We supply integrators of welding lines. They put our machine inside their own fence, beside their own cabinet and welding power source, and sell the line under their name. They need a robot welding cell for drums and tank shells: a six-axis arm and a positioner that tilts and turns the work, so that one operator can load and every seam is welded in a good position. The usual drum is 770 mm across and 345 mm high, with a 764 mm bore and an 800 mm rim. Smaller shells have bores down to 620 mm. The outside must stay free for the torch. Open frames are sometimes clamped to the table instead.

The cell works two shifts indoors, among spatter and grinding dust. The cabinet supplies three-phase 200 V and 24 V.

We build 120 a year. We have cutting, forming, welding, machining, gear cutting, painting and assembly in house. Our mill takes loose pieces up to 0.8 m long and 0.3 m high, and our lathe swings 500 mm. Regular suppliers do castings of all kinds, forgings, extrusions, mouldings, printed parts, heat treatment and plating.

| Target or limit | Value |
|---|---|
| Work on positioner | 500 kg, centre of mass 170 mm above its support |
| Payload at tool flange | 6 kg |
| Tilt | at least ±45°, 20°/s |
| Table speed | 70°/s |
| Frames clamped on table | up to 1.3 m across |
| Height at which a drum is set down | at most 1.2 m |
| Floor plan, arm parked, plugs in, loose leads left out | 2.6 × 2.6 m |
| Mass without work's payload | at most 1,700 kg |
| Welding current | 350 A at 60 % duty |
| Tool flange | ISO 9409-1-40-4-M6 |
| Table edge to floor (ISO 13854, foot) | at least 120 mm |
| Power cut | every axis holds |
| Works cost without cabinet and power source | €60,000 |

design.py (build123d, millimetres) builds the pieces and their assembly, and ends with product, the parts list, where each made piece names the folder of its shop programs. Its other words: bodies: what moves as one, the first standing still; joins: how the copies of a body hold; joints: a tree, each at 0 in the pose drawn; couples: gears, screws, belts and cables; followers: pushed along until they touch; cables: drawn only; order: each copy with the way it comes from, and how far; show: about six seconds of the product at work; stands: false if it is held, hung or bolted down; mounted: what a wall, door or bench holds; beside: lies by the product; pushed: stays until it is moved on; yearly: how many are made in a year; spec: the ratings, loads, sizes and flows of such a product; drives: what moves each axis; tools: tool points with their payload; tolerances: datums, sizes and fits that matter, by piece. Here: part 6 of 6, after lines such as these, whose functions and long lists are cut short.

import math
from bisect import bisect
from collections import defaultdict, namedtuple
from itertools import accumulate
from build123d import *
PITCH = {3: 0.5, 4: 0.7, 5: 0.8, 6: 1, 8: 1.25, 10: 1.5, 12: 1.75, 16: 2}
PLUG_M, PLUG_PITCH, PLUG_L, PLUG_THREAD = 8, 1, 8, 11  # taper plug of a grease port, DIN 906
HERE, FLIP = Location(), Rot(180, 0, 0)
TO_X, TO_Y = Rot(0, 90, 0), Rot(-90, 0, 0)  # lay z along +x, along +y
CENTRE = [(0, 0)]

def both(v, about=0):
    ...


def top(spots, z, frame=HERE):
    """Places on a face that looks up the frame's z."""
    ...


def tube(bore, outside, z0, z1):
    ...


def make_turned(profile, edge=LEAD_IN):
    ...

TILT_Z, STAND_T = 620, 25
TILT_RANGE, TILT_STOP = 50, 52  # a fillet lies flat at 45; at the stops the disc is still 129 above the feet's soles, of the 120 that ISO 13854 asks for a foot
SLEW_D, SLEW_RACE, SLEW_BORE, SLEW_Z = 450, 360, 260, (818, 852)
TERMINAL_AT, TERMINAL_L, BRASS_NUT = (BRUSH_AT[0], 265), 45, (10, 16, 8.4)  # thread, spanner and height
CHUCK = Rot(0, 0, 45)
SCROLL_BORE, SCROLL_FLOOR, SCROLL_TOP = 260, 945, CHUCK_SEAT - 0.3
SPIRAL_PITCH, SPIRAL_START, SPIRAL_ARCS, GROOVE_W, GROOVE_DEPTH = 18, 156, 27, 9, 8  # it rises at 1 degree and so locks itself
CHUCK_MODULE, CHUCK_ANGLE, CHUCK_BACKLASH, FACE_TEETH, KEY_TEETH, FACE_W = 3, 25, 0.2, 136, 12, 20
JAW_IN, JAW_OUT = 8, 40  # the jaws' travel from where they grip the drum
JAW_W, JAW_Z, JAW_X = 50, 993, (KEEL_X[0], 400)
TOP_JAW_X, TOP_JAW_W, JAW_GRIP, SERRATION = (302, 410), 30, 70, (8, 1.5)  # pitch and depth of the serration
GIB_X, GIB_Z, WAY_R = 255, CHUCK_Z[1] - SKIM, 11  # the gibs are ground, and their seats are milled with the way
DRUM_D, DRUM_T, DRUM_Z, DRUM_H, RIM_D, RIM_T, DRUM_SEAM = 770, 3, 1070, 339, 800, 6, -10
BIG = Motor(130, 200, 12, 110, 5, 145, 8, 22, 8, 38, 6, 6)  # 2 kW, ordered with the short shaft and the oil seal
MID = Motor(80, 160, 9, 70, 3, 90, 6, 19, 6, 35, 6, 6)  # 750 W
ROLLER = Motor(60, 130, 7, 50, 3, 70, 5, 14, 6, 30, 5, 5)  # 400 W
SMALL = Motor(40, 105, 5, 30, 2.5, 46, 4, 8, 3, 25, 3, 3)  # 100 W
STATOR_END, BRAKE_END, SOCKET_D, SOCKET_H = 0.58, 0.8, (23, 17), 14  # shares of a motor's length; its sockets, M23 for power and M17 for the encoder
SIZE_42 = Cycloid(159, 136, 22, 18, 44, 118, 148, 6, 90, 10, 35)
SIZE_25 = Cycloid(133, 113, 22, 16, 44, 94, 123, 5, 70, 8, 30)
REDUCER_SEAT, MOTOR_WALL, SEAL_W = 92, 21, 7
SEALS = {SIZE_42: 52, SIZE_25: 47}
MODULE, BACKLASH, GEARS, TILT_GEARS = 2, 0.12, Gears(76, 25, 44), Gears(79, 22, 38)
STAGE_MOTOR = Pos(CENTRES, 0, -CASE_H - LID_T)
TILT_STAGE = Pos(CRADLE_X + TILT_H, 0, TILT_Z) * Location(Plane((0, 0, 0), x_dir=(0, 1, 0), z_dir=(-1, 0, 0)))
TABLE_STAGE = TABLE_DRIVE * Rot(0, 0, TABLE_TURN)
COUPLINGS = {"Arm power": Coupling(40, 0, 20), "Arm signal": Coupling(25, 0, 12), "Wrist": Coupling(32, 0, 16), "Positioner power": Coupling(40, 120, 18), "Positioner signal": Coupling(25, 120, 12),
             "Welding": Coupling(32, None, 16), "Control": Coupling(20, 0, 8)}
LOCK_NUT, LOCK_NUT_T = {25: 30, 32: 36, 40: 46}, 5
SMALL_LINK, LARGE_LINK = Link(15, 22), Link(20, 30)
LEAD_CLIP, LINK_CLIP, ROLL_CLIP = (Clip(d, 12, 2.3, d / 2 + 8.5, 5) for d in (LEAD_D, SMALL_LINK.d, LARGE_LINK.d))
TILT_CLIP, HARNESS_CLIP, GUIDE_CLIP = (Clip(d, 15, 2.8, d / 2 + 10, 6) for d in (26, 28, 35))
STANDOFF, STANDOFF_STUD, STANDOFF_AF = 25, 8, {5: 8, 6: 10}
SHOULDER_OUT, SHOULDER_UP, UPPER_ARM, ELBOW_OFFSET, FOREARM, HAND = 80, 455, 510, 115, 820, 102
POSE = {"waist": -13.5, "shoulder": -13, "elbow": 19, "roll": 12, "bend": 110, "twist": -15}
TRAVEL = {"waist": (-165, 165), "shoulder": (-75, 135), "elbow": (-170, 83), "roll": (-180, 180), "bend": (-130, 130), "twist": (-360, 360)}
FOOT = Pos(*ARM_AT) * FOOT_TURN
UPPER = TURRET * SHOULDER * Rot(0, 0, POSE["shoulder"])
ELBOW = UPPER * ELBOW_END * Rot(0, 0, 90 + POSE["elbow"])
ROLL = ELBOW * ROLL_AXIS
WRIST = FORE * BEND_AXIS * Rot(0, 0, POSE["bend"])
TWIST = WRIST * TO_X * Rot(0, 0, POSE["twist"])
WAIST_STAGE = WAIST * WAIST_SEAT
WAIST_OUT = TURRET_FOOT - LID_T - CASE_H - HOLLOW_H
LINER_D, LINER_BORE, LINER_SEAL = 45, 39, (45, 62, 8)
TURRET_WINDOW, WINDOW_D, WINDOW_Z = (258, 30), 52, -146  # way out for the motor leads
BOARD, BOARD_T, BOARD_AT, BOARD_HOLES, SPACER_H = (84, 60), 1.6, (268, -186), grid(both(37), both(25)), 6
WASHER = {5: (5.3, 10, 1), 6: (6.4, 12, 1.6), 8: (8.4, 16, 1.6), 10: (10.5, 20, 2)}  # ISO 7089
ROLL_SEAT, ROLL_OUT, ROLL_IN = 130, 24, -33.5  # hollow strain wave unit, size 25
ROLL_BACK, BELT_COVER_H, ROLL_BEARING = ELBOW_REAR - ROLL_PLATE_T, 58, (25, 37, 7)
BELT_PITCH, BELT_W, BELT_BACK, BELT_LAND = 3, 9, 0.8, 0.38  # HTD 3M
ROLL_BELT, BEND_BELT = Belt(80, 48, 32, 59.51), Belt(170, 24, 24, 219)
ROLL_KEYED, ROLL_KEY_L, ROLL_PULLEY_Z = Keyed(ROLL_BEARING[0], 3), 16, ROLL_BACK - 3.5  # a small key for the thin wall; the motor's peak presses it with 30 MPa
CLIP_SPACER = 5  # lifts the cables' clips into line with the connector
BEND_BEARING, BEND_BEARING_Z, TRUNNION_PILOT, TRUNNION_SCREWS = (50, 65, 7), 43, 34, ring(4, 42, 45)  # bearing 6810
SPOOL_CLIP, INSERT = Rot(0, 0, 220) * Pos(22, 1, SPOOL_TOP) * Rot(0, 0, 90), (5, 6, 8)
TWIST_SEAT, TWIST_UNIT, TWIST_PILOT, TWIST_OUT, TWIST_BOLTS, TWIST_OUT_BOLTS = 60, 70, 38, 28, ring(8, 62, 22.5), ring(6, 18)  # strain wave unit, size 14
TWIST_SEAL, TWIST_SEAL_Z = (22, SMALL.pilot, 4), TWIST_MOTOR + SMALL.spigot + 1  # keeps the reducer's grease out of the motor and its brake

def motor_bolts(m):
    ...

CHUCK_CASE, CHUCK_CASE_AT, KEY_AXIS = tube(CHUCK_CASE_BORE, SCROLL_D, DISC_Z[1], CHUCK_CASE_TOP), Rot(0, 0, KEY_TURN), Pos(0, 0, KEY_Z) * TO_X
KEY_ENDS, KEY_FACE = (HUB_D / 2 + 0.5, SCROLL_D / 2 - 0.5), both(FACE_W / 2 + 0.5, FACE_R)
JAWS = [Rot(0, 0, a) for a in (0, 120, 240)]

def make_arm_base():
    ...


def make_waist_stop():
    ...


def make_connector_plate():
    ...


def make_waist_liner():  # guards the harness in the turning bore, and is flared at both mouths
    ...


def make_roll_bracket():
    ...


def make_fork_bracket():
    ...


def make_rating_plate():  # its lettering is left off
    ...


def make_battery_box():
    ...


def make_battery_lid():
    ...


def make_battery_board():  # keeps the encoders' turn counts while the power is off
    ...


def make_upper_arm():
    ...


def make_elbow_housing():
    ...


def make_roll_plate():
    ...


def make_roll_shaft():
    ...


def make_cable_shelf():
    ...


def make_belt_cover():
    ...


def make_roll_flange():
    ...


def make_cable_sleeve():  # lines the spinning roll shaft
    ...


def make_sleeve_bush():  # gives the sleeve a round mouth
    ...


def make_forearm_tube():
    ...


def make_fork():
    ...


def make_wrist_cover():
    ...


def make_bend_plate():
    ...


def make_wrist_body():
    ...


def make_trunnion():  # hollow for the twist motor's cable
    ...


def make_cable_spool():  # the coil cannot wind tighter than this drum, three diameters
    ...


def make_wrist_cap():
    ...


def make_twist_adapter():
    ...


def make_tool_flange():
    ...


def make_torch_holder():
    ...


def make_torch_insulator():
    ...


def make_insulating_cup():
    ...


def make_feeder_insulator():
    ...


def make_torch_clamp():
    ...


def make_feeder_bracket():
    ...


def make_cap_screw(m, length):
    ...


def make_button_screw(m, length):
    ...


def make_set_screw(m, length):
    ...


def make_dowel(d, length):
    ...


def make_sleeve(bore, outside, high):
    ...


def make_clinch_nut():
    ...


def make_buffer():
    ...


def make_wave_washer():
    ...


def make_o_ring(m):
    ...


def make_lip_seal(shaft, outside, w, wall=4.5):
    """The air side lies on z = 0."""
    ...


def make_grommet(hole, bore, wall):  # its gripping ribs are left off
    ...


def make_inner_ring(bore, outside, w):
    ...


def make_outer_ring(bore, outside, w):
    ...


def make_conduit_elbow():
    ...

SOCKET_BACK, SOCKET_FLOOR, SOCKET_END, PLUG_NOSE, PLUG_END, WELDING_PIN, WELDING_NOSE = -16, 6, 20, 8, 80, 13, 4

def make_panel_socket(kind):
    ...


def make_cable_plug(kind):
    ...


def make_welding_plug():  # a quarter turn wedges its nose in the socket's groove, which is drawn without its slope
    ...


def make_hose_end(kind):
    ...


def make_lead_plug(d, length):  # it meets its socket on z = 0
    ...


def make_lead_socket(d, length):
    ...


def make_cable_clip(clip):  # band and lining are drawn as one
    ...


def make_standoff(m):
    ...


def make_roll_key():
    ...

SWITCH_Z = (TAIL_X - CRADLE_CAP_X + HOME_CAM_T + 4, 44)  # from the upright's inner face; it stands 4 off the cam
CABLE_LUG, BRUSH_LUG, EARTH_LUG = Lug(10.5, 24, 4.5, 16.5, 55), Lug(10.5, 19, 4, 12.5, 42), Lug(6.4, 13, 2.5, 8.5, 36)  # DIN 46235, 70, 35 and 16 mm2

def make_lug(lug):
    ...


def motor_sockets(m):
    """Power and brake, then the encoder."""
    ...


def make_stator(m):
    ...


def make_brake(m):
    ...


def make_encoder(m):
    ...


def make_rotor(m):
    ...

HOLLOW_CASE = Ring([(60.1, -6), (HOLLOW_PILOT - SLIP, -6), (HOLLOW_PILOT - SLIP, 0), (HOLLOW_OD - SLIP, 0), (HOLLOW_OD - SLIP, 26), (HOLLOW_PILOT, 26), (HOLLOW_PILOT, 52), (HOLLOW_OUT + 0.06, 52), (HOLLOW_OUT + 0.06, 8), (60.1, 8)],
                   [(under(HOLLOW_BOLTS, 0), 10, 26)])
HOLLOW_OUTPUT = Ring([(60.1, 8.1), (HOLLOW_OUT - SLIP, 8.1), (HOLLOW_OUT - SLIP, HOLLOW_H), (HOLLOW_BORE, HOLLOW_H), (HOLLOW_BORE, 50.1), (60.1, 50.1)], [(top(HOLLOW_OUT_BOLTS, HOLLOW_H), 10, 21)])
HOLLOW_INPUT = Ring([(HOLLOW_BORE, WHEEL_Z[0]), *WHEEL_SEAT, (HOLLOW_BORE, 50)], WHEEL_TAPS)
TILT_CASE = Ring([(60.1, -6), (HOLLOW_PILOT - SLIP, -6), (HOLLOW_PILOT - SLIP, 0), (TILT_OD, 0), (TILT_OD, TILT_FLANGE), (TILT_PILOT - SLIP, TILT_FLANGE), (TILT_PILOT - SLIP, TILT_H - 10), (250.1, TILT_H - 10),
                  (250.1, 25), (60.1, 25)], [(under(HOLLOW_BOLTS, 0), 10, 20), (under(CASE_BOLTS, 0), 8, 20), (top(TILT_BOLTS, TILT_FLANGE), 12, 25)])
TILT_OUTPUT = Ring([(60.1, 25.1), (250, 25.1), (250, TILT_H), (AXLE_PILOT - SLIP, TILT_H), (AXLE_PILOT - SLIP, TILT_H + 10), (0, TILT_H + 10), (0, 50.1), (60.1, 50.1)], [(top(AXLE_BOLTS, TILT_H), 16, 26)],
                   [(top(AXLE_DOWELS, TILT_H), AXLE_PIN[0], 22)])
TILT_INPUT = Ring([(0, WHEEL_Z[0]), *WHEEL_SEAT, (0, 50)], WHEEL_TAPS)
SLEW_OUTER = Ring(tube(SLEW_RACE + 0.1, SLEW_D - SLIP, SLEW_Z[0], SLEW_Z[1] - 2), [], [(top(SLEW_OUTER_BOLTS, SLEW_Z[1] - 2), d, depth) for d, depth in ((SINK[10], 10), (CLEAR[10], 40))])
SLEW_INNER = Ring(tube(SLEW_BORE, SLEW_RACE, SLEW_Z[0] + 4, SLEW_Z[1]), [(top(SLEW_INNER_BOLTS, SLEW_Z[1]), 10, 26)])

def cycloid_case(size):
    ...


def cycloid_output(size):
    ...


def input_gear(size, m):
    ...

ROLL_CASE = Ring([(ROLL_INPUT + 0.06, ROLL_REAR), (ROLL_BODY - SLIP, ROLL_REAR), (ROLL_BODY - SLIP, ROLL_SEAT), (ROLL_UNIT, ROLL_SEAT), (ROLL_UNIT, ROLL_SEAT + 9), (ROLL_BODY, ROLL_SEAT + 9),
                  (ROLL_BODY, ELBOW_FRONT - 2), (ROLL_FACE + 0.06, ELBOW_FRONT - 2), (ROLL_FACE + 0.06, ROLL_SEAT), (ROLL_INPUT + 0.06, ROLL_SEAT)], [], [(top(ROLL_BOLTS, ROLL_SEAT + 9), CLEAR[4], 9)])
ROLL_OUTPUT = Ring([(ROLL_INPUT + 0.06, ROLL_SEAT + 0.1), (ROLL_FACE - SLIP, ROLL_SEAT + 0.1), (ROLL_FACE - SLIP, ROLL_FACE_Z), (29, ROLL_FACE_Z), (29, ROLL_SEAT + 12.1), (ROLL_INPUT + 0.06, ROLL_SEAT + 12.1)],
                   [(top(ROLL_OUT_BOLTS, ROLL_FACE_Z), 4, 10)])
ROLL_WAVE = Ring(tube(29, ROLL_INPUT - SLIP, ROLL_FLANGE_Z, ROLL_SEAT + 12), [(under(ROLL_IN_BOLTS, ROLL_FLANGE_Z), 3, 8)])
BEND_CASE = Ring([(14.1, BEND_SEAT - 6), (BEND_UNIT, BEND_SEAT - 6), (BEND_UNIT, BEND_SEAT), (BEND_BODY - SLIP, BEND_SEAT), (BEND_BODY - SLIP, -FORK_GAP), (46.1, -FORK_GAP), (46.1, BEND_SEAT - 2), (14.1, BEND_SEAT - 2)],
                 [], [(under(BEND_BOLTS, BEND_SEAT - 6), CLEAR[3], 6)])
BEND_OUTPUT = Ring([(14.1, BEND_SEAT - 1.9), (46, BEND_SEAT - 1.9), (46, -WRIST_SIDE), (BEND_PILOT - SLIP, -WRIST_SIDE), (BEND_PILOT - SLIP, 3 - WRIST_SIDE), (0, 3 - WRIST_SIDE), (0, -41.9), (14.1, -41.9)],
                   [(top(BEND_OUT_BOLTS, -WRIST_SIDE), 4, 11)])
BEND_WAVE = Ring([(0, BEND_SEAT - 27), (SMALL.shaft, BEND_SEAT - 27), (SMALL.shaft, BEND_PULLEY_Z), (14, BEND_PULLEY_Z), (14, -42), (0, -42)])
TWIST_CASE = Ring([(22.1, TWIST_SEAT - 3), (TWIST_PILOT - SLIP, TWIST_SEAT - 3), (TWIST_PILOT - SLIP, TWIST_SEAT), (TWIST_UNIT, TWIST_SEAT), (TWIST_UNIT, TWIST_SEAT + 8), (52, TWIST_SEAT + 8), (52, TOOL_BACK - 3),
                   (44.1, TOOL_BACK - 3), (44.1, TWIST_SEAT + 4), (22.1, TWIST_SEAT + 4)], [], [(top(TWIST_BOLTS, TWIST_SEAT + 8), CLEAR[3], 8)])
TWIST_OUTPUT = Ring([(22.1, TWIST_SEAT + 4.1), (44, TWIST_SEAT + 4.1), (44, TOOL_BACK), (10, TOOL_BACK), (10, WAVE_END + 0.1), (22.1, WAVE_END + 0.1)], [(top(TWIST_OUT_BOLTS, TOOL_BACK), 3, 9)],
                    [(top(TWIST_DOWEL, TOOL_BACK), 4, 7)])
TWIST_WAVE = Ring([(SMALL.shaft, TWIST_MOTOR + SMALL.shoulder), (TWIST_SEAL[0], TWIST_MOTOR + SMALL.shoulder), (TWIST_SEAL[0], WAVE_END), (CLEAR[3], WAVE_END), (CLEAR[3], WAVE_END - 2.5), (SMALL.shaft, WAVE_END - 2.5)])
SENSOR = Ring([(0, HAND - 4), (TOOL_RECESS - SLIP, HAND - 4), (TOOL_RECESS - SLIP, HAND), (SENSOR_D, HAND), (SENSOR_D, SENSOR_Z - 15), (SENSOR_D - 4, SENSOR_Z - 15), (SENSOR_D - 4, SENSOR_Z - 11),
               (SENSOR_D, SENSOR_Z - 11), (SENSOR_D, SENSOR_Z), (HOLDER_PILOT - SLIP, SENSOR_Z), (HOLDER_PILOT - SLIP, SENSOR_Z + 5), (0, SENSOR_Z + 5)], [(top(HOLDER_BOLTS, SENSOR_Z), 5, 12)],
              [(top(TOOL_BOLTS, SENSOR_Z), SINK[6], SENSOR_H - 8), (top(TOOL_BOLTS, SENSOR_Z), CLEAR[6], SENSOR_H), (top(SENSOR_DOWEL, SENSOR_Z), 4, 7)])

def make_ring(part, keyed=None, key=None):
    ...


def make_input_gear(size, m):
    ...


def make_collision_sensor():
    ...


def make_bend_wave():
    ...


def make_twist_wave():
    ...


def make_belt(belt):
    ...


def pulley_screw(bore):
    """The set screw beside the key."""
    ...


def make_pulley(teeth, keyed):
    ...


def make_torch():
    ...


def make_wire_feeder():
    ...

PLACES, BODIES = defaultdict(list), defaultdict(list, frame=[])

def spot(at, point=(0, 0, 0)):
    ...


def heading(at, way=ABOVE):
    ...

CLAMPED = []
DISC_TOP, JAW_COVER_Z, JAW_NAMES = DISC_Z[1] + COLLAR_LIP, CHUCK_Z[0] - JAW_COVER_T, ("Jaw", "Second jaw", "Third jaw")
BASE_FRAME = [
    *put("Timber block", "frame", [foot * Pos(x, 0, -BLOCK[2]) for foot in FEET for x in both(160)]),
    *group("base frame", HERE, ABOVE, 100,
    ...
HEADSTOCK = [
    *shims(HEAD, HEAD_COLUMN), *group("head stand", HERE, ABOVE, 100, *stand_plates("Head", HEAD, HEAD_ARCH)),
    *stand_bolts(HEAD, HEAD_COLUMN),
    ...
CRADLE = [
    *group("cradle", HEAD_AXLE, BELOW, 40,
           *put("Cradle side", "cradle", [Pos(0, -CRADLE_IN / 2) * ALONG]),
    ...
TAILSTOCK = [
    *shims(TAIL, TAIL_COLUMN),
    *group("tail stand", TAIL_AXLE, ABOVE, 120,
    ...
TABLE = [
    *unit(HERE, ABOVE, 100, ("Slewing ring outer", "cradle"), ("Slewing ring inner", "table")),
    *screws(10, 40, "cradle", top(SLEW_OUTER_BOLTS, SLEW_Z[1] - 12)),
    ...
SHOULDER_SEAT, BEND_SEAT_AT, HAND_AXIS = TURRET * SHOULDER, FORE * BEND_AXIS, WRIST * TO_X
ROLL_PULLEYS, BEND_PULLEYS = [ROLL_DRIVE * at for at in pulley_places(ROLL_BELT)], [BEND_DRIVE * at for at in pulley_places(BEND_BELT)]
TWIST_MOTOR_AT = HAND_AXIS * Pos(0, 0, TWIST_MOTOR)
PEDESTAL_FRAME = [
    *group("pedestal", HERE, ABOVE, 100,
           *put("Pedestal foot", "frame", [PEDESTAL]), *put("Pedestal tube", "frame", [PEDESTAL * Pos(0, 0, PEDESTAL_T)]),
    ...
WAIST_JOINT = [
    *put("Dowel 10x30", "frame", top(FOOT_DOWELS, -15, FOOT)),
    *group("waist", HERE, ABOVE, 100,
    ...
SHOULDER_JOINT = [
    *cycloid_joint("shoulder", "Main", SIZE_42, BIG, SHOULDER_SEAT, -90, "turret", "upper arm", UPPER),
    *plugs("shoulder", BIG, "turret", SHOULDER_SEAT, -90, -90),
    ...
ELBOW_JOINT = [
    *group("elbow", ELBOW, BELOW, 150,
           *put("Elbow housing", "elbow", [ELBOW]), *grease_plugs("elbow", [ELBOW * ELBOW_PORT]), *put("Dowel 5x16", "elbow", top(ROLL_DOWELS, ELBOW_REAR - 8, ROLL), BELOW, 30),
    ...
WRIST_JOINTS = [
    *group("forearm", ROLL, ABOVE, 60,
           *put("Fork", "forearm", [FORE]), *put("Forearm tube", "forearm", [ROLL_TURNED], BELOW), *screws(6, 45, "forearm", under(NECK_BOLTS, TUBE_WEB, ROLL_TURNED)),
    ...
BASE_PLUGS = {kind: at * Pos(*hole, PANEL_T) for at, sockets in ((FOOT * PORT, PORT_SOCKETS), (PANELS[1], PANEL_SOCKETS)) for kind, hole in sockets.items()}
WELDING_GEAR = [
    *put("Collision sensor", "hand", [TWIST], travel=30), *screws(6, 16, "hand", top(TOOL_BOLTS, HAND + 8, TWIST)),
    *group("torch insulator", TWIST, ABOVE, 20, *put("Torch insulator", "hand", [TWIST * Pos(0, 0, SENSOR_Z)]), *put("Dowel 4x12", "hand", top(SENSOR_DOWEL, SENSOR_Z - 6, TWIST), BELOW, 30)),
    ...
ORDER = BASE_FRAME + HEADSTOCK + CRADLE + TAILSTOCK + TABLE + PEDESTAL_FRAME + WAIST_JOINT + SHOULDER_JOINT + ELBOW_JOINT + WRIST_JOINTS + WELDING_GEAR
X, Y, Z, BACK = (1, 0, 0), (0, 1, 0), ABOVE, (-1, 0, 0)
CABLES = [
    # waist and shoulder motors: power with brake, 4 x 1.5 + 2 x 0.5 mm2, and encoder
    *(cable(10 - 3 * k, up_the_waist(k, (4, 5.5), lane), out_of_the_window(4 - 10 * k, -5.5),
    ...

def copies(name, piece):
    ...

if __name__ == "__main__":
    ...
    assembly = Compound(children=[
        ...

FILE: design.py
        *copies("Arm base", make_arm_base()),  # Arm base
        *copies("Waist liner", make_waist_liner()),  # Waist liner
        *copies("Standoff M6", make_standoff(6)),  # Standoff M6
        *copies("Waist stop", make_waist_stop()),  # Waist stop
        *copies("Buffer", make_buffer()),  # Buffer
        *copies("Connector plate", make_connector_plate()),  # Connector plate
        *copies("Arm power socket", make_panel_socket("Arm power")),  # Arm power socket
        *copies("Arm signal socket", make_panel_socket("Arm signal")),  # Arm signal socket
        *copies("Wrist socket", make_panel_socket("Wrist")),  # Wrist socket
        *copies("Battery box", make_battery_box()),  # Battery box
        *copies("Grommet 14", make_grommet(14, 6, 8)),  # Grommet 14
        *copies("Grommet 52", make_grommet(WINDOW_D, 30, 12)),  # Grommet 52
        *copies("Board spacer", make_sleeve(3.2, 6, SPACER_H)),  # Board spacer
        *copies("Clip spacer", make_sleeve(5.3, 10, CLIP_SPACER)),  # Clip spacer
        *copies("Battery board", make_battery_board()),  # Battery board
        *copies("Battery lid", make_battery_lid()),  # Battery lid
        *copies("Rating plate", make_rating_plate()),  # Rating plate
        *copies("Conduit elbow", make_conduit_elbow()),  # Conduit elbow
        *copies("Lip seal 35", make_lip_seal(SIZE_42.socket, SEALS[SIZE_42], SEAL_W)),  # Lip seal 35
        *copies("Shoulder reducer case", make_ring(cycloid_case(SIZE_42))),  # Shoulder reducer case
        *copies("Shoulder reducer output", make_ring(cycloid_output(SIZE_42))),  # Shoulder reducer output
        *copies("Shoulder reducer input", make_input_gear(SIZE_42, BIG)),  # Shoulder reducer input
        *copies("Upper arm", make_upper_arm()),  # Upper arm
        *copies("Washer M10", make_sleeve(*WASHER[10])),  # Washer M10
        *copies("Elbow housing", make_elbow_housing()),  # Elbow housing
        *copies("Dowel 5x16", make_dowel(5, 16)),  # Dowel 5x16
        *copies("Lip seal 30", make_lip_seal(SIZE_25.socket, SEALS[SIZE_25], SEAL_W)),  # Lip seal 30
        *copies("Elbow motor stator", make_stator(MID)),  # Elbow motor stator
        *copies("Elbow motor brake", make_brake(MID)),  # Elbow motor brake
        *copies("Elbow motor encoder", make_encoder(MID)),  # Elbow motor encoder
        *copies("Elbow motor rotor", make_rotor(MID)),  # Elbow motor rotor
        *copies("O-ring 70", make_o_ring(MID)),  # O-ring 70
        *copies("Elbow reducer case", make_ring(cycloid_case(SIZE_25))),  # Elbow reducer case
        *copies("Elbow reducer output", make_ring(cycloid_output(SIZE_25))),  # Elbow reducer output
        *copies("Elbow reducer input", make_input_gear(SIZE_25, MID)),  # Elbow reducer input
        *copies("Grommet 20", make_grommet(20, 14.5, 6)),  # Grommet 20
        *copies("Roll reducer case", make_ring(ROLL_CASE)),  # Roll reducer case
        *copies("Roll reducer output", make_ring(ROLL_OUTPUT)),  # Roll reducer output
        *copies("Roll reducer input", make_ring(ROLL_WAVE)),  # Roll reducer input
        *copies("Roll shaft", make_roll_shaft()),  # Roll shaft
        *copies("Roll key", make_roll_key()),  # Roll key
        *copies("Roll plate", make_roll_plate()),  # Roll plate
        *copies("Roll bracket", make_roll_bracket()),  # Roll bracket
        *copies("Wave washer", make_wave_washer()),  # Wave washer
        *copies("Roll bearing outer", make_outer_ring(*ROLL_BEARING)),  # Roll bearing outer
        *copies("Roll bearing inner", make_inner_ring(*ROLL_BEARING)),  # Roll bearing inner
        *copies("Roll motor stator", make_stator(ROLLER)),  # Roll motor stator
        *copies("Roll motor brake", make_brake(ROLLER)),  # Roll motor brake
        *copies("Roll motor encoder", make_encoder(ROLLER)),  # Roll motor encoder
        *copies("Roll motor rotor", make_rotor(ROLLER)),  # Roll motor rotor
        *copies("Roll pulley", make_pulley(ROLL_BELT.driven, ROLL_KEYED)),  # Roll pulley

        *copies("Roll motor pulley", make_pulley(ROLL_BELT.driver, ROLLER)),  # Roll motor pulley
        *copies("Roll belt", make_belt(ROLL_BELT)),  # Roll belt
        *copies("Belt cover", make_belt_cover()),  # Belt cover
        *copies("Roll flange", make_roll_flange()),  # Roll flange
        *copies("Cable sleeve", make_cable_sleeve()),  # Cable sleeve
        *copies("Sleeve bush", make_sleeve_bush()),  # Sleeve bush
        *copies("Standoff M5", make_standoff(5)),  # Standoff M5
        *copies("Cable shelf", make_cable_shelf()),  # Cable shelf
        *copies("Lead plug", make_lead_plug(*SMALL_LINK)),  # Lead plug
        *copies("Lead socket", make_lead_socket(*SMALL_LINK)),  # Lead socket
        *copies("Roll plug", make_lead_plug(*LARGE_LINK)),  # Roll plug
        *copies("Roll socket", make_lead_socket(*LARGE_LINK)),  # Roll socket
        *copies("Fork", make_fork()),  # Fork
        *copies("Forearm tube", make_forearm_tube()),  # Forearm tube
        *copies("Wrist body", make_wrist_body()),  # Wrist body
        *copies("Bend reducer case", make_ring(BEND_CASE)),  # Bend reducer case
        *copies("Bend reducer output", make_ring(BEND_OUTPUT)),  # Bend reducer output
        *copies("Bend reducer input", make_bend_wave()),  # Bend reducer input
        *copies("Bend bearing outer", make_outer_ring(*BEND_BEARING)),  # Bend bearing outer
        *copies("Bend bearing inner", make_inner_ring(*BEND_BEARING)),  # Bend bearing inner
        *copies("Trunnion", make_trunnion()),  # Trunnion
        *copies("Fork bracket", make_fork_bracket()),  # Fork bracket
        *copies("Wrist motor stator", make_stator(SMALL)),  # Wrist motor stator
        *copies("Wrist motor brake", make_brake(SMALL)),  # Wrist motor brake
        *copies("Wrist motor encoder", make_encoder(SMALL)),  # Wrist motor encoder
        *copies("Wrist motor rotor", make_rotor(SMALL)),  # Wrist motor rotor
        *copies("Bend pulley", make_pulley(BEND_BELT.driver, SMALL)),  # Bend pulley
        *copies("Bend plate", make_bend_plate()),  # Bend plate
        *copies("Bend belt", make_belt(BEND_BELT)),  # Bend belt
        *copies("Twist adapter", make_twist_adapter()),  # Twist adapter
        *copies("Lip seal 22", make_lip_seal(*TWIST_SEAL, wall=3)),  # Lip seal 22
        *copies("Twist reducer case", make_ring(TWIST_CASE)),  # Twist reducer case
        *copies("Twist reducer output", make_ring(TWIST_OUTPUT)),  # Twist reducer output
        *copies("Twist reducer input", make_twist_wave()),  # Twist reducer input
        *copies("Tool flange", make_tool_flange()),  # Tool flange
        *copies("Dowel 4x12", make_dowel(4, 12)),  # Dowel 4x12
        *copies("Wrist cap", make_wrist_cap()),  # Wrist cap
        *copies("Cable spool", make_cable_spool()),  # Cable spool
        *copies("Wrist cover", make_wrist_cover()),  # Wrist cover
        *copies("Collision sensor", make_collision_sensor()),  # Collision sensor
        *copies("Torch insulator", make_torch_insulator()),  # Torch insulator
        *copies("Torch holder", make_torch_holder()),  # Torch holder
        *copies("Torch", make_torch()),  # Torch
        *copies("Torch clamp", make_torch_clamp()),  # Torch clamp
        *copies("Insulating cup", make_insulating_cup()),  # Insulating cup
        *copies("Washer M5", make_sleeve(*WASHER[5])),  # Washer M5
        *copies("Feeder bracket", make_feeder_bracket()),  # Feeder bracket
        *copies("Clinch nut M5", make_clinch_nut()),  # Clinch nut M5
        *copies("Brass insert", make_turned(tube(*INSERT[:2], -INSERT[2], 0), 0)),  # Brass insert
        *copies("Feeder insulator", make_feeder_insulator()),  # Feeder insulator
        *copies("Wire feeder", make_wire_feeder()),  # Wire feeder
        *copies("Arm power plug", make_cable_plug("Arm power")),  # Arm power plug
        *copies("Arm signal plug", make_cable_plug("Arm signal")),  # Arm signal plug
        *copies("Wrist plug", make_cable_plug("Wrist")),  # Wrist plug
        *copies("Positioner power plug", make_cable_plug("Positioner power")),  # Positioner power plug
        *copies("Positioner signal plug", make_cable_plug("Positioner signal")),  # Positioner signal plug
        *copies("Control plug", make_cable_plug("Control")),  # Control plug
        *copies("Welding plug", make_welding_plug()),  # Welding plug
        *copies("Liner coupling", make_hose_end("Liner coupling")),  # Liner coupling
        *copies("Gas coupling", make_hose_end("Gas coupling")),  # Gas coupling
        *copies("Earth lug", make_lug(EARTH_LUG)),  # Earth lug
        *copies("Cable clip 6", make_cable_clip(LEAD_CLIP)),  # Cable clip 6
        *copies("Cable clip 15", make_cable_clip(LINK_CLIP)),  # Cable clip 15
        *copies("Cable clip 20", make_cable_clip(ROLL_CLIP)),  # Cable clip 20
        *copies("Cable clip 26", make_cable_clip(TILT_CLIP)),  # Cable clip 26
        *copies("Cable clip 28", make_cable_clip(HARNESS_CLIP)),  # Cable clip 28
        *copies("Cable clip 35", make_cable_clip(GUIDE_CLIP)),  # Cable clip 35
        *copies("Button screw M4x8", make_button_screw(4, 8)),  # Button screw M4x8
        *copies("Button screw M5x10", make_button_screw(5, 10)),  # Button screw M5x10
        *copies("Button screw M6x10", make_button_screw(6, 10)),  # Button screw M6x10
        *copies("Screw M3x10", make_cap_screw(3, 10)),  # Screw M3x10
        *copies("Screw M3x12", make_cap_screw(3, 12)),  # Screw M3x12
        *copies("Screw M3x16", make_cap_screw(3, 16)),  # Screw M3x16
        *copies("Screw M3x25", make_cap_screw(3, 25)),  # Screw M3x25
        *copies("Screw M4x10", make_cap_screw(4, 10)),  # Screw M4x10
        *copies("Screw M4x12", make_cap_screw(4, 12)),  # Screw M4x12
        *copies("Screw M4x16", make_cap_screw(4, 16)),  # Screw M4x16
        *copies("Screw M4x20", make_cap_screw(4, 20)),  # Screw M4x20
        *copies("Screw M5x8", make_cap_screw(5, 8)),  # Screw M5x8
        *copies("Screw M5x12", make_cap_screw(5, 12)),  # Screw M5x12
        *copies("Screw M5x16", make_cap_screw(5, 16)),  # Screw M5x16
        *copies("Screw M5x20", make_cap_screw(5, 20)),  # Screw M5x20
        *copies("Screw M5x25", make_cap_screw(5, 25)),  # Screw M5x25
        *copies("Screw M5x30", make_cap_screw(5, 30)),  # Screw M5x30
        *copies("Screw M5x40", make_cap_screw(5, 40)),  # Screw M5x40
        *copies("Screw M6x8", make_cap_screw(6, 8)),  # Screw M6x8
        *copies("Screw M6x12", make_cap_screw(6, 12)),  # Screw M6x12
        *copies("Screw M6x16", make_cap_screw(6, 16)),  # Screw M6x16
        *copies("Screw M6x20", make_cap_screw(6, 20)),  # Screw M6x20
        *copies("Screw M6x30", make_cap_screw(6, 30)),  # Screw M6x30
        *copies("Screw M6x45", make_cap_screw(6, 45)),  # Screw M6x45
        *copies("Screw M6x50", make_cap_screw(6, 50)),  # Screw M6x50
        *copies("Screw M8x20", make_cap_screw(8, 20)),  # Screw M8x20
        *copies("Screw M8x25", make_cap_screw(8, 25)),  # Screw M8x25
        *copies("Screw M8x30", make_cap_screw(8, 30)),  # Screw M8x30
        *copies("Screw M8x40", make_cap_screw(8, 40)),  # Screw M8x40
        *copies("Screw M8x50", make_cap_screw(8, 50)),  # Screw M8x50
        *copies("Screw M8x70", make_cap_screw(8, 70)),  # Screw M8x70
        *copies("Screw M10x20", make_cap_screw(10, 20)),  # Screw M10x20
        *copies("Screw M10x25", make_cap_screw(10, 25)),  # Screw M10x25
        *copies("Screw M10x30", make_cap_screw(10, 30)),  # Screw M10x30
        *copies("Screw M10x35", make_cap_screw(10, 35)),  # Screw M10x35
        *copies("Screw M10x40", make_cap_screw(10, 40)),  # Screw M10x40
        *copies("Screw M10x50", make_cap_screw(10, 50)),  # Screw M10x50
        *copies("Screw M12x35", make_cap_screw(12, 35)),  # Screw M12x35
        *copies("Screw M12x45", make_cap_screw(12, 45)),  # Screw M12x45
        *copies("Screw M12x55", make_cap_screw(12, 55)),  # Screw M12x55
        *copies("Screw M12x120", make_cap_screw(12, 120)),  # Screw M12x120
        *copies("Screw M16x40", make_cap_screw(16, 40)),  # Screw M16x40
        *copies("Screw M16x45", make_cap_screw(16, 45)),  # Screw M16x45
        *copies("Screw M16x55", make_cap_screw(16, 55)),  # Screw M16x55
        *copies("Set screw M3x5", make_set_screw(3, 5)),  # Set screw M3x5
        *copies("Set screw M6x8", make_set_screw(6, 8)),  # Set screw M6x8
    ])

# ================================================================ the product
BLACK, HOOD_ORANGE, ARM_ORANGE, STEEL = "#1b1b1e paint", "#e2431f paint", "#dc5540 paint", "mild steel S235"
MADE = [
    (STEEL, BLACK, "Base beam, Base rib, Base end, Gusset, Foot, Foot flange, Column half, Column front, Top flange, Deck, Head base, Head upright, Tail base, Tail upright, Brace, Cradle pad, "
                   "Cradle side, Cradle end, Cradle rib, Cradle cheek, Cradle cap, Home cam, Cradle long skin, Cradle skin, Cradle floor, Motor guard, Tilt stop, "
                   "Pedestal foot, Pedestal tube, Pedestal rib, Pedestal flange, Pedestal top"),
    ("aluminium 5052-H32", BLACK, "Feeder bracket, Rating plate"),
    ("aluminium 5052-H32", "aluminium", "Cable shelf"),
    (STEEL, HOOD_ORANGE, "Head hood, Tail hood, Hood end, Access panel, Socket panel"),
    (STEEL, ARM_ORANGE, "Connector plate, Battery lid"),
    (STEEL, "blackened steel", "Motor plate, Disc, Thrust washer, Gib, Jaw cover, Tail cap, Waist stop, Bend plate, Tail bracket, Waist bracket, Roll bracket, Fork bracket"),
    (STEEL, "steel", "Stand shim"),
    ("steel C45", "blackened steel", "Tail housing, Table flange, Jaw, Second jaw, Third jaw, Top jaw"),
    ("steel C45", "steel", "Tail shaft, Chuck hub, Chuck case, Scroll, Chuck body, Roll shaft, Waist liner, Trunnion, Tool flange"),
    ("steel C45", ARM_ORANGE, "Waist plate"),
    ("case-hardening steel 16MnCr5", "steel", "Wheel, Pinion, Tilt wheel, Tilt pinion, Chuck pinion"),
    ("ductile iron", ARM_ORANGE, "Arm base, Turret"),
    ("aluminium A356", ARM_ORANGE, "Upper arm, Elbow housing, Fork, Wrist body, Wrist cover"),  # heat-treated to T6 before milling
    ("aluminium 6061-T6", ARM_ORANGE, "Battery box, Roll plate, Roll flange, Forearm tube, Twist adapter, Wrist cap"),
    ("aluminium 6061-T6", "aluminium", "Gear case, Torch holder, Torch clamp"),
    ("phenolic laminate", "#6b4a2b plastic", "Insulator, Centring plug, Collar, Brush plate, Torch insulator, Insulating cup, Feeder insulator"),
    ("copper", "copper", "Earth ring"),
    ("brass C360", "brass", "Brush holder"),
    ("spring steel", "steel", "Brush spring, Flex plate"),
    ("PA12", ARM_ORANGE, "Belt cover"),
    ("PA12", "white plastic", "Sleeve bush, Cable spool"),
    ("stainless steel 304", "stainless steel", "Cable sleeve"),
    ("FR4", "green plastic", "Battery board"),
    ("pine", "pine", "Timber block"),
]
PIECES = {name: {"folder": name.lower().replace(" ", "_"), "material": material, "finish": finish} for material, finish, names in MADE for name in names.split(", ")}


def threads(places, d, depth, pitch=None, male=False):
    return [{"male": male, "d": d, "pitch": pitch or PITCH[d], "from": spot(at), "to": spot(at, (0, 0, -depth))} for at in places]


def buy(name, sold_as, grams, material="steel", finish="steel", screwed=(), **more):
    PIECES[name] = {"bought": sold_as, "material": material, "finish": finish, "grams": grams, **({"threads": list(screwed)} if screwed else {}), **more}


def buy_rings(kind, sold_as, finish="steel", **parts):
    for name, (part, grams) in parts.items():
        buy(f"{kind} {name}", sold_as, grams, finish=finish, screwed=[thread for taps in part.taps for thread in threads(*taps)])


def buy_motor(kind, m, rating, grams):
    sold_as = f"AC servo motor, {m.frame} frame, 200 V {rating}, with 24 V brake, absolute encoder and thermal protector"
    if m is BIG:
        sold_as += f"; short keyed shaft {m.shaft} x {m.reach} with nbr oil seal"
        buy(f"{kind} motor seal", sold_as, 9, "rubber", "black rubber")
    sockets = [threads([at * Pos(0, 0, SOCKET_H)], d, SOCKET_H, 1, True) if m in (BIG, MID) else [] for at, d in zip(motor_sockets(m), SOCKET_D)]
    tapped = threads(top(motor_bolts(m), 0), m.screw, m.flange) if m is ROLLER else []
    buy(f"{kind} motor stator", sold_as, grams[0], "aluminium", "#151517 paint", tapped)
    buy(f"{kind} motor brake", sold_as, grams[1], "steel", "#151517 paint", sockets[0])
    buy(f"{kind} motor encoder", sold_as, grams[2], "aluminium", "black plastic", sockets[1])
    buy(f"{kind} motor rotor", sold_as, grams[3], screwed=threads(top(CENTRE, m.reach), m.draw, 3 * m.draw))


def buy_bearing(kind, sold_as, grams):
    for side, share in (("inner", 0.35), ("outer", 0.65)):
        buy(f"{kind} bearing {side}", sold_as, round(grams * share))


def buy_pulley(name, teeth, keyed, grams):
    buy(name, f"short-hub toothed pulley 3M-{teeth}-9, bore {keyed.shaft} with keyway {keyed.key}", grams, "aluminium 6061", "aluminium", threads([pulley_screw(keyed.shaft)], 3, 5))


STANDARD = {"Screw": "ISO4762", "Button screw": "ISO7380", "Set screw": "ISO4026", "Washer": "ISO7089", "Dowel": "ISO2338"}
PIECES |= {name: {"bought": f"{STANDARD[kind]} {size}"} for name in PLACES for kind, _, size in [name.rpartition(" ")] if kind in STANDARD}
PIECES |= {name: {"bought": sold_as} for name, sold_as in {
    "Switch nut": "ISO4035 M12x1", "Clinch nut M5": "CLINCH M5", "Brass insert": "INSERT M5x8", "Stop pin": "ISO2338 16x50",
    "O-ring 110": "ORING 110x2", "O-ring 70": "ORING 70x2", "Roll bearing inner": "BEARING 6805", "Roll bearing outer": "BEARING 6805"}.items()}
for name in ("Button screw M5x10", "Button screw M6x10"):
    PIECES[name]["finish"] = "blackened steel"
buy_motor("Main", BIG, "2 kW, 9.55 N m, 3000 rpm at most", (5600, 1700, 500, 2400))
buy_motor("Elbow", MID, "750 W, 2.4 N m, 5000 rpm at most", (1750, 650, 200, 800))
buy_motor("Roll", ROLLER, "400 W, 1.27 N m, 5000 rpm at most", (850, 380, 120, 350))
buy_motor("Wrist", SMALL, "100 W, 0.32 N m, 6000 rpm at most", (340, 180, 60, 120))
buy_rings("Tilt reducer", "cycloidal reducer, size 500, 192.75:1, 4900 N m", case=(TILT_CASE, 25000), output=(TILT_OUTPUT, 30000), input=(TILT_INPUT, 2000))
buy_rings("Hollow reducer", "hollow cycloidal reducer, size 50, 32.54:1, 490 N m", case=(HOLLOW_CASE, 6900), output=(HOLLOW_OUTPUT, 6800), input=(HOLLOW_INPUT, 900))
buy_rings("Shoulder reducer", "cycloidal reducer, size 42, 105:1, 412 N m", case=(cycloid_case(SIZE_42), 2100), output=(cycloid_output(SIZE_42), 4200), input=(input_gear(SIZE_42, BIG), 350))
buy_rings("Elbow reducer", "cycloidal reducer, size 25, 108:1, 245 N m", case=(cycloid_case(SIZE_25), 1400), output=(cycloid_output(SIZE_25), 2400), input=(input_gear(SIZE_25, MID), 290))
buy_rings("Roll reducer", "hollow strain wave reducer with crossed roller bearing, size 25, 50:1, 39 N m, tilting moment 258 N m", case=(ROLL_CASE, 1428), output=(ROLL_OUTPUT, 420), input=(ROLL_WAVE, 200))
buy_rings("Bend reducer", "flat strain wave reducer with crossed roller bearing, size 17, 80:1, 22 N m", case=(BEND_CASE, 230), output=(BEND_OUTPUT, 200), input=(BEND_WAVE, 30))
buy_rings("Twist reducer", "strain wave reducer with crossed roller bearing, size 14, 50:1, 7 N m", case=(TWIST_CASE, 260), output=(TWIST_OUTPUT, 210), input=(TWIST_WAVE, 50))
buy_rings("Slewing ring", "four-point slewing bearing 260 x 450 x 34, sealed", "blackened steel", outer=(SLEW_OUTER, 13500), inner=(SLEW_INNER, 11000))
buy_bearing("Tail", "self-aligning ball bearing 2216-2RS, 80 x 140 x 33", 2000)
buy_bearing("Bend", "deep groove ball bearing 6810-2RS, 50 x 65 x 7", 52)
buy_pulley("Roll pulley", ROLL_BELT.driven, ROLL_KEYED, 43)
buy_pulley("Roll motor pulley", ROLL_BELT.driver, ROLLER, 21)
buy_pulley("Bend pulley", BEND_BELT.driver, SMALL, 14)
for name, belt in (("Roll belt", ROLL_BELT), ("Bend belt", BEND_BELT)):
    buy(name, f"timing belt round-tooth 3 mm, 9 wide, endless, {BELT_PITCH * belt.teeth} long, {belt.teeth} teeth", round(0.06 * belt.teeth), "rubber", "black rubber", flexible=True)
for shaft, outside, w in (LINER_SEAL, *((size.socket, outside, SEAL_W) for size, outside in SEALS.items())):
    buy(f"Lip seal {shaft}", f"rotary shaft seal {shaft} x {outside} x {w}, type A, nbr", 18, "rubber", "black rubber")
buy("Lip seal 22", "rotary shaft seal 22 x 30 x 4, type G, nbr", 2, "rubber", "black rubber")
for hole, grams in ((14, 2), (20, 2), (WINDOW_D, 25)):
    buy(f"Grommet {hole}", f"split push-in cable grommet for a {hole} mm hole, NBR", grams, "rubber", "black rubber")
for half in ("plug", "socket"):
    buy(f"Lead {half}", "keyed screened in-line connector, shell 15, 16 crimp contacts, 250 V 5 A", 7, "PA6", "black plastic")
    buy(f"Roll {half}", "keyed screened in-line hybrid connector, shell 20, 4 power contacts 630 V 14 A, 12 signal contacts 3 A", 30, "zinc", "nickel")
for clip, grams in ((LEAD_CLIP, 5), (LINK_CLIP, 9), (ROLL_CLIP, 12), (TILT_CLIP, 21), (HARNESS_CLIP, 22), (GUIDE_CLIP, 26)):
    buy(f"Cable clip {clip.d}", f"retaining clip DIN 3016 D1, {clip.d} x {clip.wide}, steel with rubber lining, for M{clip.screw}", grams, finish="zinc steel")
for m, grams in ((5, 10), (6, 16)):
    buy(f"Standoff M{m}", f"hexagon standoff M{m} x {STANDOFF}, male-female, steel", grams, screwed=threads([HERE], m, STANDOFF_STUD, male=True) + threads(top(CENTRE, STANDOFF), m, STANDOFF / 2))
buy("Roll key", f"parallel key DIN6885 A {ROLL_KEYED.key} x {ROLL_KEYED.key} x {ROLL_KEY_L}, steel C45", 1.1)
buy("Grease plug", "taper screw plug DIN906 M8x1, steel, hexagon socket 4", 2.5, screwed=threads([HERE], PLUG_M, PLUG_L, PLUG_PITCH, True))
buy("Buffer", "rubber stop buffer 20 x 10, NBR, one stud M6 x 10", 9, "rubber", "black rubber", threads([HERE], 6, 10, male=True))
buy("Wave washer", "wave spring washer for bearing 6805, 36.6 x 31 x 0.4, 60 N", 1, "spring steel", flexible=True)
buy("Shaft nut", "shaft nut KM16, DIN 981, M80 x 2, self-locking", 400, screwed=threads(top(CENTRE, 15), 80, 15, 2))
buy("Eye bolt", "eye bolt DIN580 M10, 230 kg, steel C15E, zinc-plated", 93, "forged steel C15E", "zinc steel", threads([HERE], 10, 17, male=True))
buy("Home switch", "inductive proximity switch M12 x 1, 24 V, 8 mm range", 30, "brass", "nickel", threads(top(CENTRE, SWITCH_Z[1]), 12, SWITCH_Z[1] - SWITCH_Z[0], 1, True))
CONTACTS = {"Arm power": "10 power contacts 630 V 40 A and 12 contacts 5 A", "Positioner power": "10 power contacts 630 V 40 A and 12 contacts 5 A", "Arm signal": "24 signal contacts 60 V 2 A",
            "Positioner signal": "24 signal contacts 60 V 2 A", "Wrist": "10 power contacts 250 V 10 A and 27 signal contacts 2 A", "Control": "10 contacts 60 V 7 A"}
for kind, (d, key, _) in COUPLINGS.items():
    if kind in CONTACTS:
        sold_as, material, finish = f"M{d} x 1.5, code {'B' if key else 'A'}, touch-proof, screened, {CONTACTS[kind]}", "zinc", "nickel"
        socket, plug = (threads(top(CENTRE, SOCKET_END), d, SOCKET_END - end, 1.5, male) for end, male in ((3, True), (PLUG_NOSE, False)))
    else:
        sold_as, material, finish = "single-pole, insulated, 400 A, 13 mm twist lock, EN 60974-12", "brass", "black plastic"
        socket, plug = [], []
    buy(f"{kind} plug", f"circular cable plug, {sold_as}", round(d * d / 7), material, "black plastic", plug)
    if kind in BASE_PLUGS:
        buy(f"{kind} socket", f"circular panel socket, {sold_as}", round(d * d / 14), material, finish, threads([HERE], d, -SOCKET_BACK, 1.5, True) + socket)
for d in LOCK_NUT:
    buy(f"Lock nut M{d}", f"lock nut M{d} x 1.5, brass", round(d / 2), "brass", "nickel", threads(top(CENTRE, LOCK_NUT_T), d, LOCK_NUT_T, 1.5))
buy("Liner coupling", "quick coupling for a welding wire conduit, 11 mm nipple", 95, "brass", "brass")
buy("Gas coupling", "quick coupling for shielding gas, EN 561", 50, "brass", "brass")
for name, d, contacts, grams in zip(("Motor plug", "Encoder plug"), SOCKET_D, ("4 power contacts 630 V 40 A and 4 contacts 7 A", "9 signal contacts 60 V 3 A"), (70, 40)):
    buy(name, f"keyed angled motor plug, M{d} x 1 coupling, {contacts}", grams, "zinc", "black plastic", threads(top(CENTRE, SOCKET_H), d, SOCKET_H - 4, 1))
buy("Conduit elbow", "flanged 90 degree elbow for corrugated conduit NW23", 45, "PA6", "black plastic")
buy("P-clip", "one-hole conduit clamp NW23, galvanised", 18, finish="zinc steel")
buy("Board spacer", "aluminium round spacer M3 x 6, plain, outside 6", 0.33, "aluminium", "aluminium")
buy("Clip spacer", "aluminium round spacer M5 x 5, plain, outside 10", 0.76, "aluminium", "aluminium")
buy("Cable lug", "tubular cable lug DIN 46235, 70 mm2, 10.5 mm hole", 60, "copper", "tin")
buy("Earth lug", "tubular cable lug DIN 46235, 16 mm2, 6.4 mm hole", 12, "copper", "tin")
buy("Brush lug", "tubular cable lug DIN 46235, 35 mm2, 10.5 mm hole", 28, "copper", "tin")
buy("Earth brush", "copper-graphite earthing brush 32 x 25, 350 A at 60 % duty, with sleeved flexible lead of 35 mm2", 115, "copper graphite", "copper")
buy("Terminal", "hexagon head screw ISO 4017 M10 x 45, brass", 40, "brass", "brass", threads([HERE], BRASS_NUT[0], TERMINAL_L, male=True))
buy("Brass nut", "hexagon nut ISO 4032 M10, brass", 11, "brass", "brass", threads(top(CENTRE, BRASS_NUT[2]), BRASS_NUT[0], BRASS_NUT[2]))
buy("Brass washer", "plain washer ISO 7089 M10, brass", 4, "brass", "brass")
buy("Stand washer", "heavy washer DIN 7349 M16, 17 x 40 x 6", 48)
buy("Chuck key", "T-handle chuck key, 1/2 inch square, 560 long", 2150, finish="blackened steel")
for name, grams in (("Cheek bed", 130), ("Pad bed", 60), ("Pedestal bed", 185)):
    buy(name, f"steel-filled epoxy chocking resin, {grams} g", grams, "resin", "#3c3c40 plastic")
buy("Collision sensor", "torch collision mount with 24 V switch and locating pin, ISO 9409-1-40-4-M6", 420, "aluminium", "aluminium", threads(*SENSOR.taps[0]))
buy("Torch", "air-cooled MIG robot torch, 350 A, 22 degree neck", 1100, "brass", "#3a3634 plastic")
buy("Drum", "steel drum 770 x 345, the work to be welded", 22600, finish="#77767a paint", prop=True)  # the customer's bare rolled shell
buy("Wire feeder", "four-roll robot wire feeder, 24 V 80 W", 4500, "aluminium", "#8d8d92 plastic")


def welds(first, *others):
    return [[first, other, "weld"] for other in others]


def every(name):
    return [f"{name}-{k + 1}" for k in range(len(PLACES[name]))]


def pressed(name, *hosts):
    return [[copy, host, "press"] for copy, host in zip(every(name), hosts, strict=True)]


# Every screw but the grease plugs, the top jaws' and the electrical ones takes thread locker. The faces of gear cases, reducers, hubs and covers take liquid gasket
JOINS = [
    *([f"Foot-{k // 2 + 1}", f"Timber block-{k + 1}", "rests"] for k in range(8)),
    *(seam for beam in every("Base beam") for seam in welds(beam, *every("Base rib"), *every("Base end"), *every("Foot flange"))),
    *(seam for k in range(8) for seam in welds(f"Gusset-{k + 1}", f"Foot-{k // 2 + 1}", f"Base beam-{k // 2 % 2 + 1}")),
    *(seam for k in (1, 2) for half in ("half", "front") for seam in welds(f"Column {half}-{k}", f"Foot flange-{k}", f"Top flange-{k}")),
    *(seam for k in (1, 2) for seam in welds(f"Column half-{k}", f"Column front-{k}")),
    *welds("Head hood-1", "Hood end-1"), *welds("Tail hood-1", "Hood end-2"), *welds("Cradle cap-1", "Home cam-1"),
    *(seam for side in every("Cradle side") for seam in welds(side, "Cradle skin-1", "Cradle long skin-1", *every("Cradle floor"), *every("Cradle end"), *every("Cradle rib"))),
    *(seam for k, skin in enumerate(("Cradle skin-1", "Cradle long skin-1"), 1) for plate in ("end", "rib") for seam in welds(f"Cradle {plate}-{k}", skin, f"Cradle floor-{k}")),
    *welds("Pedestal tube-1", "Pedestal foot-1", "Pedestal flange-1", *every("Pedestal rib")), *welds("Pedestal foot-1", *every("Pedestal rib")),
    *pressed("Dowel 12x40", *["Head base-1"] * 2, *["Cradle cheek-1"] * 4, *["Tail base-1"] * 2), *pressed("Dowel 16x50", *sorted(2 * every("Cradle cheek"))),
    *pressed("Dowel 10x30", *["Head base-1"] * 2, *["Cradle pad-1"] * 2, *["Tail base-1"] * 2, *["Disc-1"] * 2, *every("Top jaw"), *["Pedestal top-1"] * 2, *["Waist plate-1"] * 2),
    *pressed("Dowel 5x16", *["Elbow housing-1"] * 2, "Torch holder-1"), *pressed("Dowel 4x12", "Tool flange-1", "Torch insulator-1", "Torch holder-1"),
    *pressed("Stop pin", "Waist plate-1"), *pressed("Brass insert", "Cable spool-1"), *pressed("Clinch nut M5", *["Feeder bracket-1"] * 4),
    ["Waist liner-1", "Arm base-1", "press"], ["Lip seal 45-1", "Waist plate-1", "press"], ["Lip seal 35-1", "Turret-1", "press"], ["Lip seal 30-1", "Elbow housing-1", "press"],
    *CLAMPED, *pressed("Grommet 14", "Battery box-1", *["Roll plate-1"] * 2), ["Grommet 20-1", "Elbow housing-1", "press"], ["Grommet 52-1", "Turret-1", "press"],
    ["Lip seal 22-1", "Twist adapter-1", "press"], ["Tail bearing inner-1", "Tail shaft-1", "press"], ["Roll bearing inner-1", "Roll shaft-1", "press"],
    ["Bend bearing outer-1", "Fork-1", "press"], ["Bend bearing inner-1", "Trunnion-1", "press"],
    *(["Cable sleeve-1", other, "glue"] for other in ["Roll flange-1", *every("Sleeve bush")]), ["Torch-1", "Torch holder-1", "clamp"], ["Torch-1", "Torch clamp-1", "clamp"],
]


def hinge(name, on, moves, at, **more):
    return {"name": name, "type": "hinge", "on": on, "moves": moves, "at": spot(at), "axis": heading(at), **more}


def axis(name, on, moves, at):
    return hinge(name, on, moves, at, range=[end - POSE[name] for end in TRAVEL[name]])


def spinner(name, on, at):
    return hinge(name, on, name, at)


STAGES = {"tilt": ("frame", TILT_STAGE), "table": ("cradle", TABLE_STAGE), "waist": ("turret", WAIST_STAGE)}
KEY_TURNS = 360 / SPIRAL_PITCH * FACE_TEETH / KEY_TEETH  # degrees of the chuck key to a mm of the jaws

JOINTS = [
    # The arm has these ranges by itself. In the cell the controller keeps it off the work and the disc, which the upper arm meets from 110 degrees forward,
    # and keeps the torch and its outside cable off the fork. It holds the forearm's acceleration to 10 m/s2, which with the weight is 210 N m on the roll bearing
    axis("waist", "frame", "turret", FOOT * Pos(0, 0, WAIST_OUT)), axis("shoulder", "turret", "upper arm", UPPER * Pos(0, 0, REDUCER_SEAT)), axis("elbow", "upper arm", "elbow", ELBOW * Pos(0, 0, REDUCER_SEAT)),
    axis("roll", "elbow", "forearm", ROLL * Pos(0, 0, ROLL_SEAT)), axis("bend", "forearm", "wrist", WRIST), axis("twist", "wrist", "hand", TWIST * Pos(0, 0, TWIST_SEAT)),
    hinge("tilt", "frame", "cradle", Pos(0, 0, TILT_Z) * TO_X, range=list(both(TILT_RANGE))), hinge("table", "cradle", "table", Pos(0, 0, SLEW_Z[1]), range=[-360, 360]),
    *(joint for name, (on, at) in STAGES.items() for joint in (spinner(f"{name} wheel", on, at), spinner(f"{name} rotor", on, at * STAGE_MOTOR))),
    spinner("shoulder rotor", "turret", SHOULDER_SEAT), spinner("elbow rotor", "elbow", ELBOW), spinner("twist rotor", "wrist", TWIST_MOTOR_AT),
    spinner("roll input", "elbow", ROLL_PULLEYS[0]), spinner("roll rotor", "elbow", ROLL_PULLEYS[1]), spinner("bend input", "forearm", BEND_PULLEYS[0]), spinner("bend rotor", "forearm", BEND_PULLEYS[1]),
    hinge("chuck pinion", "table", "chuck pinion", CHUCK_CASE_AT * KEY_AXIS * Pos(0, 0, KEY_ENDS[1]), range=[-JAW_IN * KEY_TURNS, JAW_OUT * KEY_TURNS], after={"unload": JAW_GRIP + 10}),
    spinner("scroll", "table", Pos(0, 0, SCROLL_FLOOR)),
    *({"name": f"jaw {k}", "type": "slide", "on": "table", "moves": f"jaw {k}", "at": spot(CHUCK * jaw, (GIB_X, 0, JAW_Z)), "axis": heading(CHUCK * jaw, BACK), "range": [-JAW_OUT, JAW_IN]} for k, jaw in enumerate(JAWS, 1)),
    {"name": "unload", "type": "slide", "on": "table", "moves": "drum", "at": [0, 0, DRUM_Z], "axis": [0, 0, 1], "range": [0, JAW_GRIP + 10], "comes_out": True},
]


def reducer(follows, drive, ratio, kind, k=1):
    return {"follows": follows, "drive": drive, "ratio": ratio, "between": [f"{kind} reducer input-{k}", f"{kind} reducer output-{k}"], "unit": True}


def spur(joint, gears, *between):
    return {"follows": f"{joint} rotor", "drive": f"{joint} wheel", "ratio": -gears.wheel / gears.pinion, "between": list(between)}


COUPLES = [
    reducer("tilt wheel", "tilt", -192.75, "Tilt"), reducer("table wheel", "table", 32.54, "Hollow"), reducer("waist wheel", "waist", 32.54, "Hollow", 2),
    spur("tilt", TILT_GEARS, "Tilt pinion-1", "Tilt wheel-1"), spur("table", GEARS, "Pinion-1", "Wheel-1"), spur("waist", GEARS, "Pinion-2", "Wheel-2"),
    reducer("shoulder rotor", "shoulder", 105, "Shoulder"), reducer("elbow rotor", "elbow", -108, "Elbow"),
    reducer("roll input", "roll", 50, "Roll"), reducer("bend input", "bend", 80, "Bend"), reducer("twist rotor", "twist", -50, "Twist"),
    {"follows": "roll rotor", "drive": "roll input", "between": ["Roll motor pulley-1", "Roll pulley-1"], "belt": "Roll belt-1"},
    {"follows": "bend rotor", "drive": "bend input", "between": ["Bend pulley-1", "Bend pulley-2"], "belt": "Bend belt-1"},
    {"follows": "scroll", "drive": "chuck pinion", "ratio": -KEY_TEETH / FACE_TEETH, "between": ["Scroll-1", "Chuck pinion-1"]},
]


def drive(joint, kind, k, rated, peak, speed):
    return {"joint": joint, "by": [f"{kind} motor stator-{k}", f"{kind} motor rotor-{k}"], "rated": rated, "peak": peak, "speed": speed, "brake": True}


# Each of these pairs is set true and screwed together, has its dowel holes reamed through both, and is marked and kept as a pair
REAMED_PAIRS = [["Head base", "Head upright"], ["Tail base", "Tail upright"], ["Head base", "Top flange"], ["Tail base", "Top flange"], ["Cradle cheek", "Cradle end"],
                ["Cradle pad", "Cradle side"], ["Disc", "Chuck case"], ["Pedestal top", "Arm base"], ["Waist plate", "Turret"]]

product = {
    "name": "Arc welding cell: six-axis arm and two-axis positioner",
    "yearly": 120,
    "pieces": PIECES,
    "bodies": dict(BODIES),
    "joins": JOINS,
    "tolerances": {"together": REAMED_PAIRS},
    "joints": JOINTS,
    "couples": COUPLES,
    "followers": [{"joint": f"jaw {k}", "between": [f"{name}-1", "Scroll-1"], "pushed": True} for k, name in enumerate(JAW_NAMES, 1)],
    "drives": [
        drive("waist", "Main", 3, 490, 1225, 175), drive("shoulder", "Main", 4, 412, 1029, 170), drive("elbow", "Elbow", 1, 205, 612, 185),
        drive("roll", "Roll", 1, 39, 98, 330), drive("bend", "Wrist", 1, 17, 43, 360), drive("twist", "Wrist", 2, 7, 18, 600),
        drive("tilt", "Main", 1, 4900, 12250, 20), drive("table", "Main", 2, 490, 1225, 70),
    ],
    "tools": [{"on": "Tool flange-1", "at": spot(TWIST, (0, 0, HAND)), "payload_kg": 6}, {"on": "Chuck body-1", "at": [0, 0, DRUM_Z + (DRUM_H + RIM_T) / 2], "payload_kg": 500}],
    # The cabinet and the welder stand apart. The cabinet's two-channel stop circuit (stop buttons, the fence's gate, the pendant) cuts all eight drives, the brake supply and the arc.
    # Each rail has its breaker in the cabinet. Each motor is earthed through its power cable, and head stand and pedestal through a stud each.
    # Rails: 3 x 200 V, 25 A from the cabinet's isolating transformer for the drives; 24 V, 8 A for brakes, switches and feeder; 5 V, 2 A from the drives for the encoders;
    #   3.6 V, 0.4 mA from the battery board while the power is off; 350 A from the welder, back through disc, earth ring, brush and the 70 mm2 return cable.
    # Drives 1 and 2 (12 A, 36 A peak) and 3 (5 A, 15 A peak): arm power socket (40 A) to the waist, shoulder and elbow motors and their brakes (0.8 A); arm signal socket to their encoders and the battery board.
    # Drive 4 (2.8 A, 8.4 A peak), drives 5 and 6 (1 A, 3 A peak): wrist socket (10 A) to the roll motor by its 14 A connector, and to the bend and twist motors by their 5 A ones. Each of these cables carries
    #   power and earth (4), brake (2), encoder (4), thermal protector (2), screen (1) and, by the jumper from the signal socket, the battery (2): 15 of 16 contacts.
    # Drives 7 and 8 (12 A, 36 A peak; their encoder battery is in the cabinet): positioner power socket (40 A) to the tilt and table motors and their brakes; positioner signal socket to their encoders
    #   and the home switch (input 1). The welding socket (400 A) takes the return, and is insulated from its panel.
    # Torch cable: current, wire and gas. The welder's control lead feeds the feeder's motor and gas valve, and takes back the collision switch (input 2), whose lead ends in the feeder.
    "cables": CABLES,
    "order": ORDER,
    "show": [
        {"move": {"waist": 2, "shoulder": -2, "elbow": -24, "roll": -6, "bend": -15, "twist": 5}, "seconds": 0.9},  # the torch lifts clear
        {"move": {"tilt": -20, "waist": 12.9, "shoulder": 13.3, "elbow": -22.5, "roll": -39.2, "bend": -59.9, "twist": 13.8}, "seconds": 1.2},  # the seam tilts into place
        {"move": {"waist": 13.1, "shoulder": 20.8, "elbow": -24.6, "roll": -41.7, "bend": -64.1, "twist": 19.2}, "seconds": 0.5},  # the wire comes down to the rim
        {"move": {"table": 360}, "seconds": 2.6, "steady": True},  # one turn of weld
        {"move": {"tilt": 0, "waist": 35, "shoulder": -12, "elbow": -24, "roll": 0, "bend": -25, "twist": 45}, "seconds": 1.2},  # the arm stands off
        {"move": {"chuck pinion": -JAW_IN * KEY_TURNS}, "seconds": 0.8},  # the chuck opens, and the drum stays on the jaws' ledges
    ],
    "stands": False,
    "beside": ["Chuck key-1"],
    "mounted": ["Pedestal foot-1", *every("Timber block")],  # for the works trial with a light drum the positioner stands on blocks; the anchors are the site's
    "spec": {"grams": 1450000},  # an estimate: arm 165 kg, positioner 1150 kg, pedestal, welding gear and drum
}
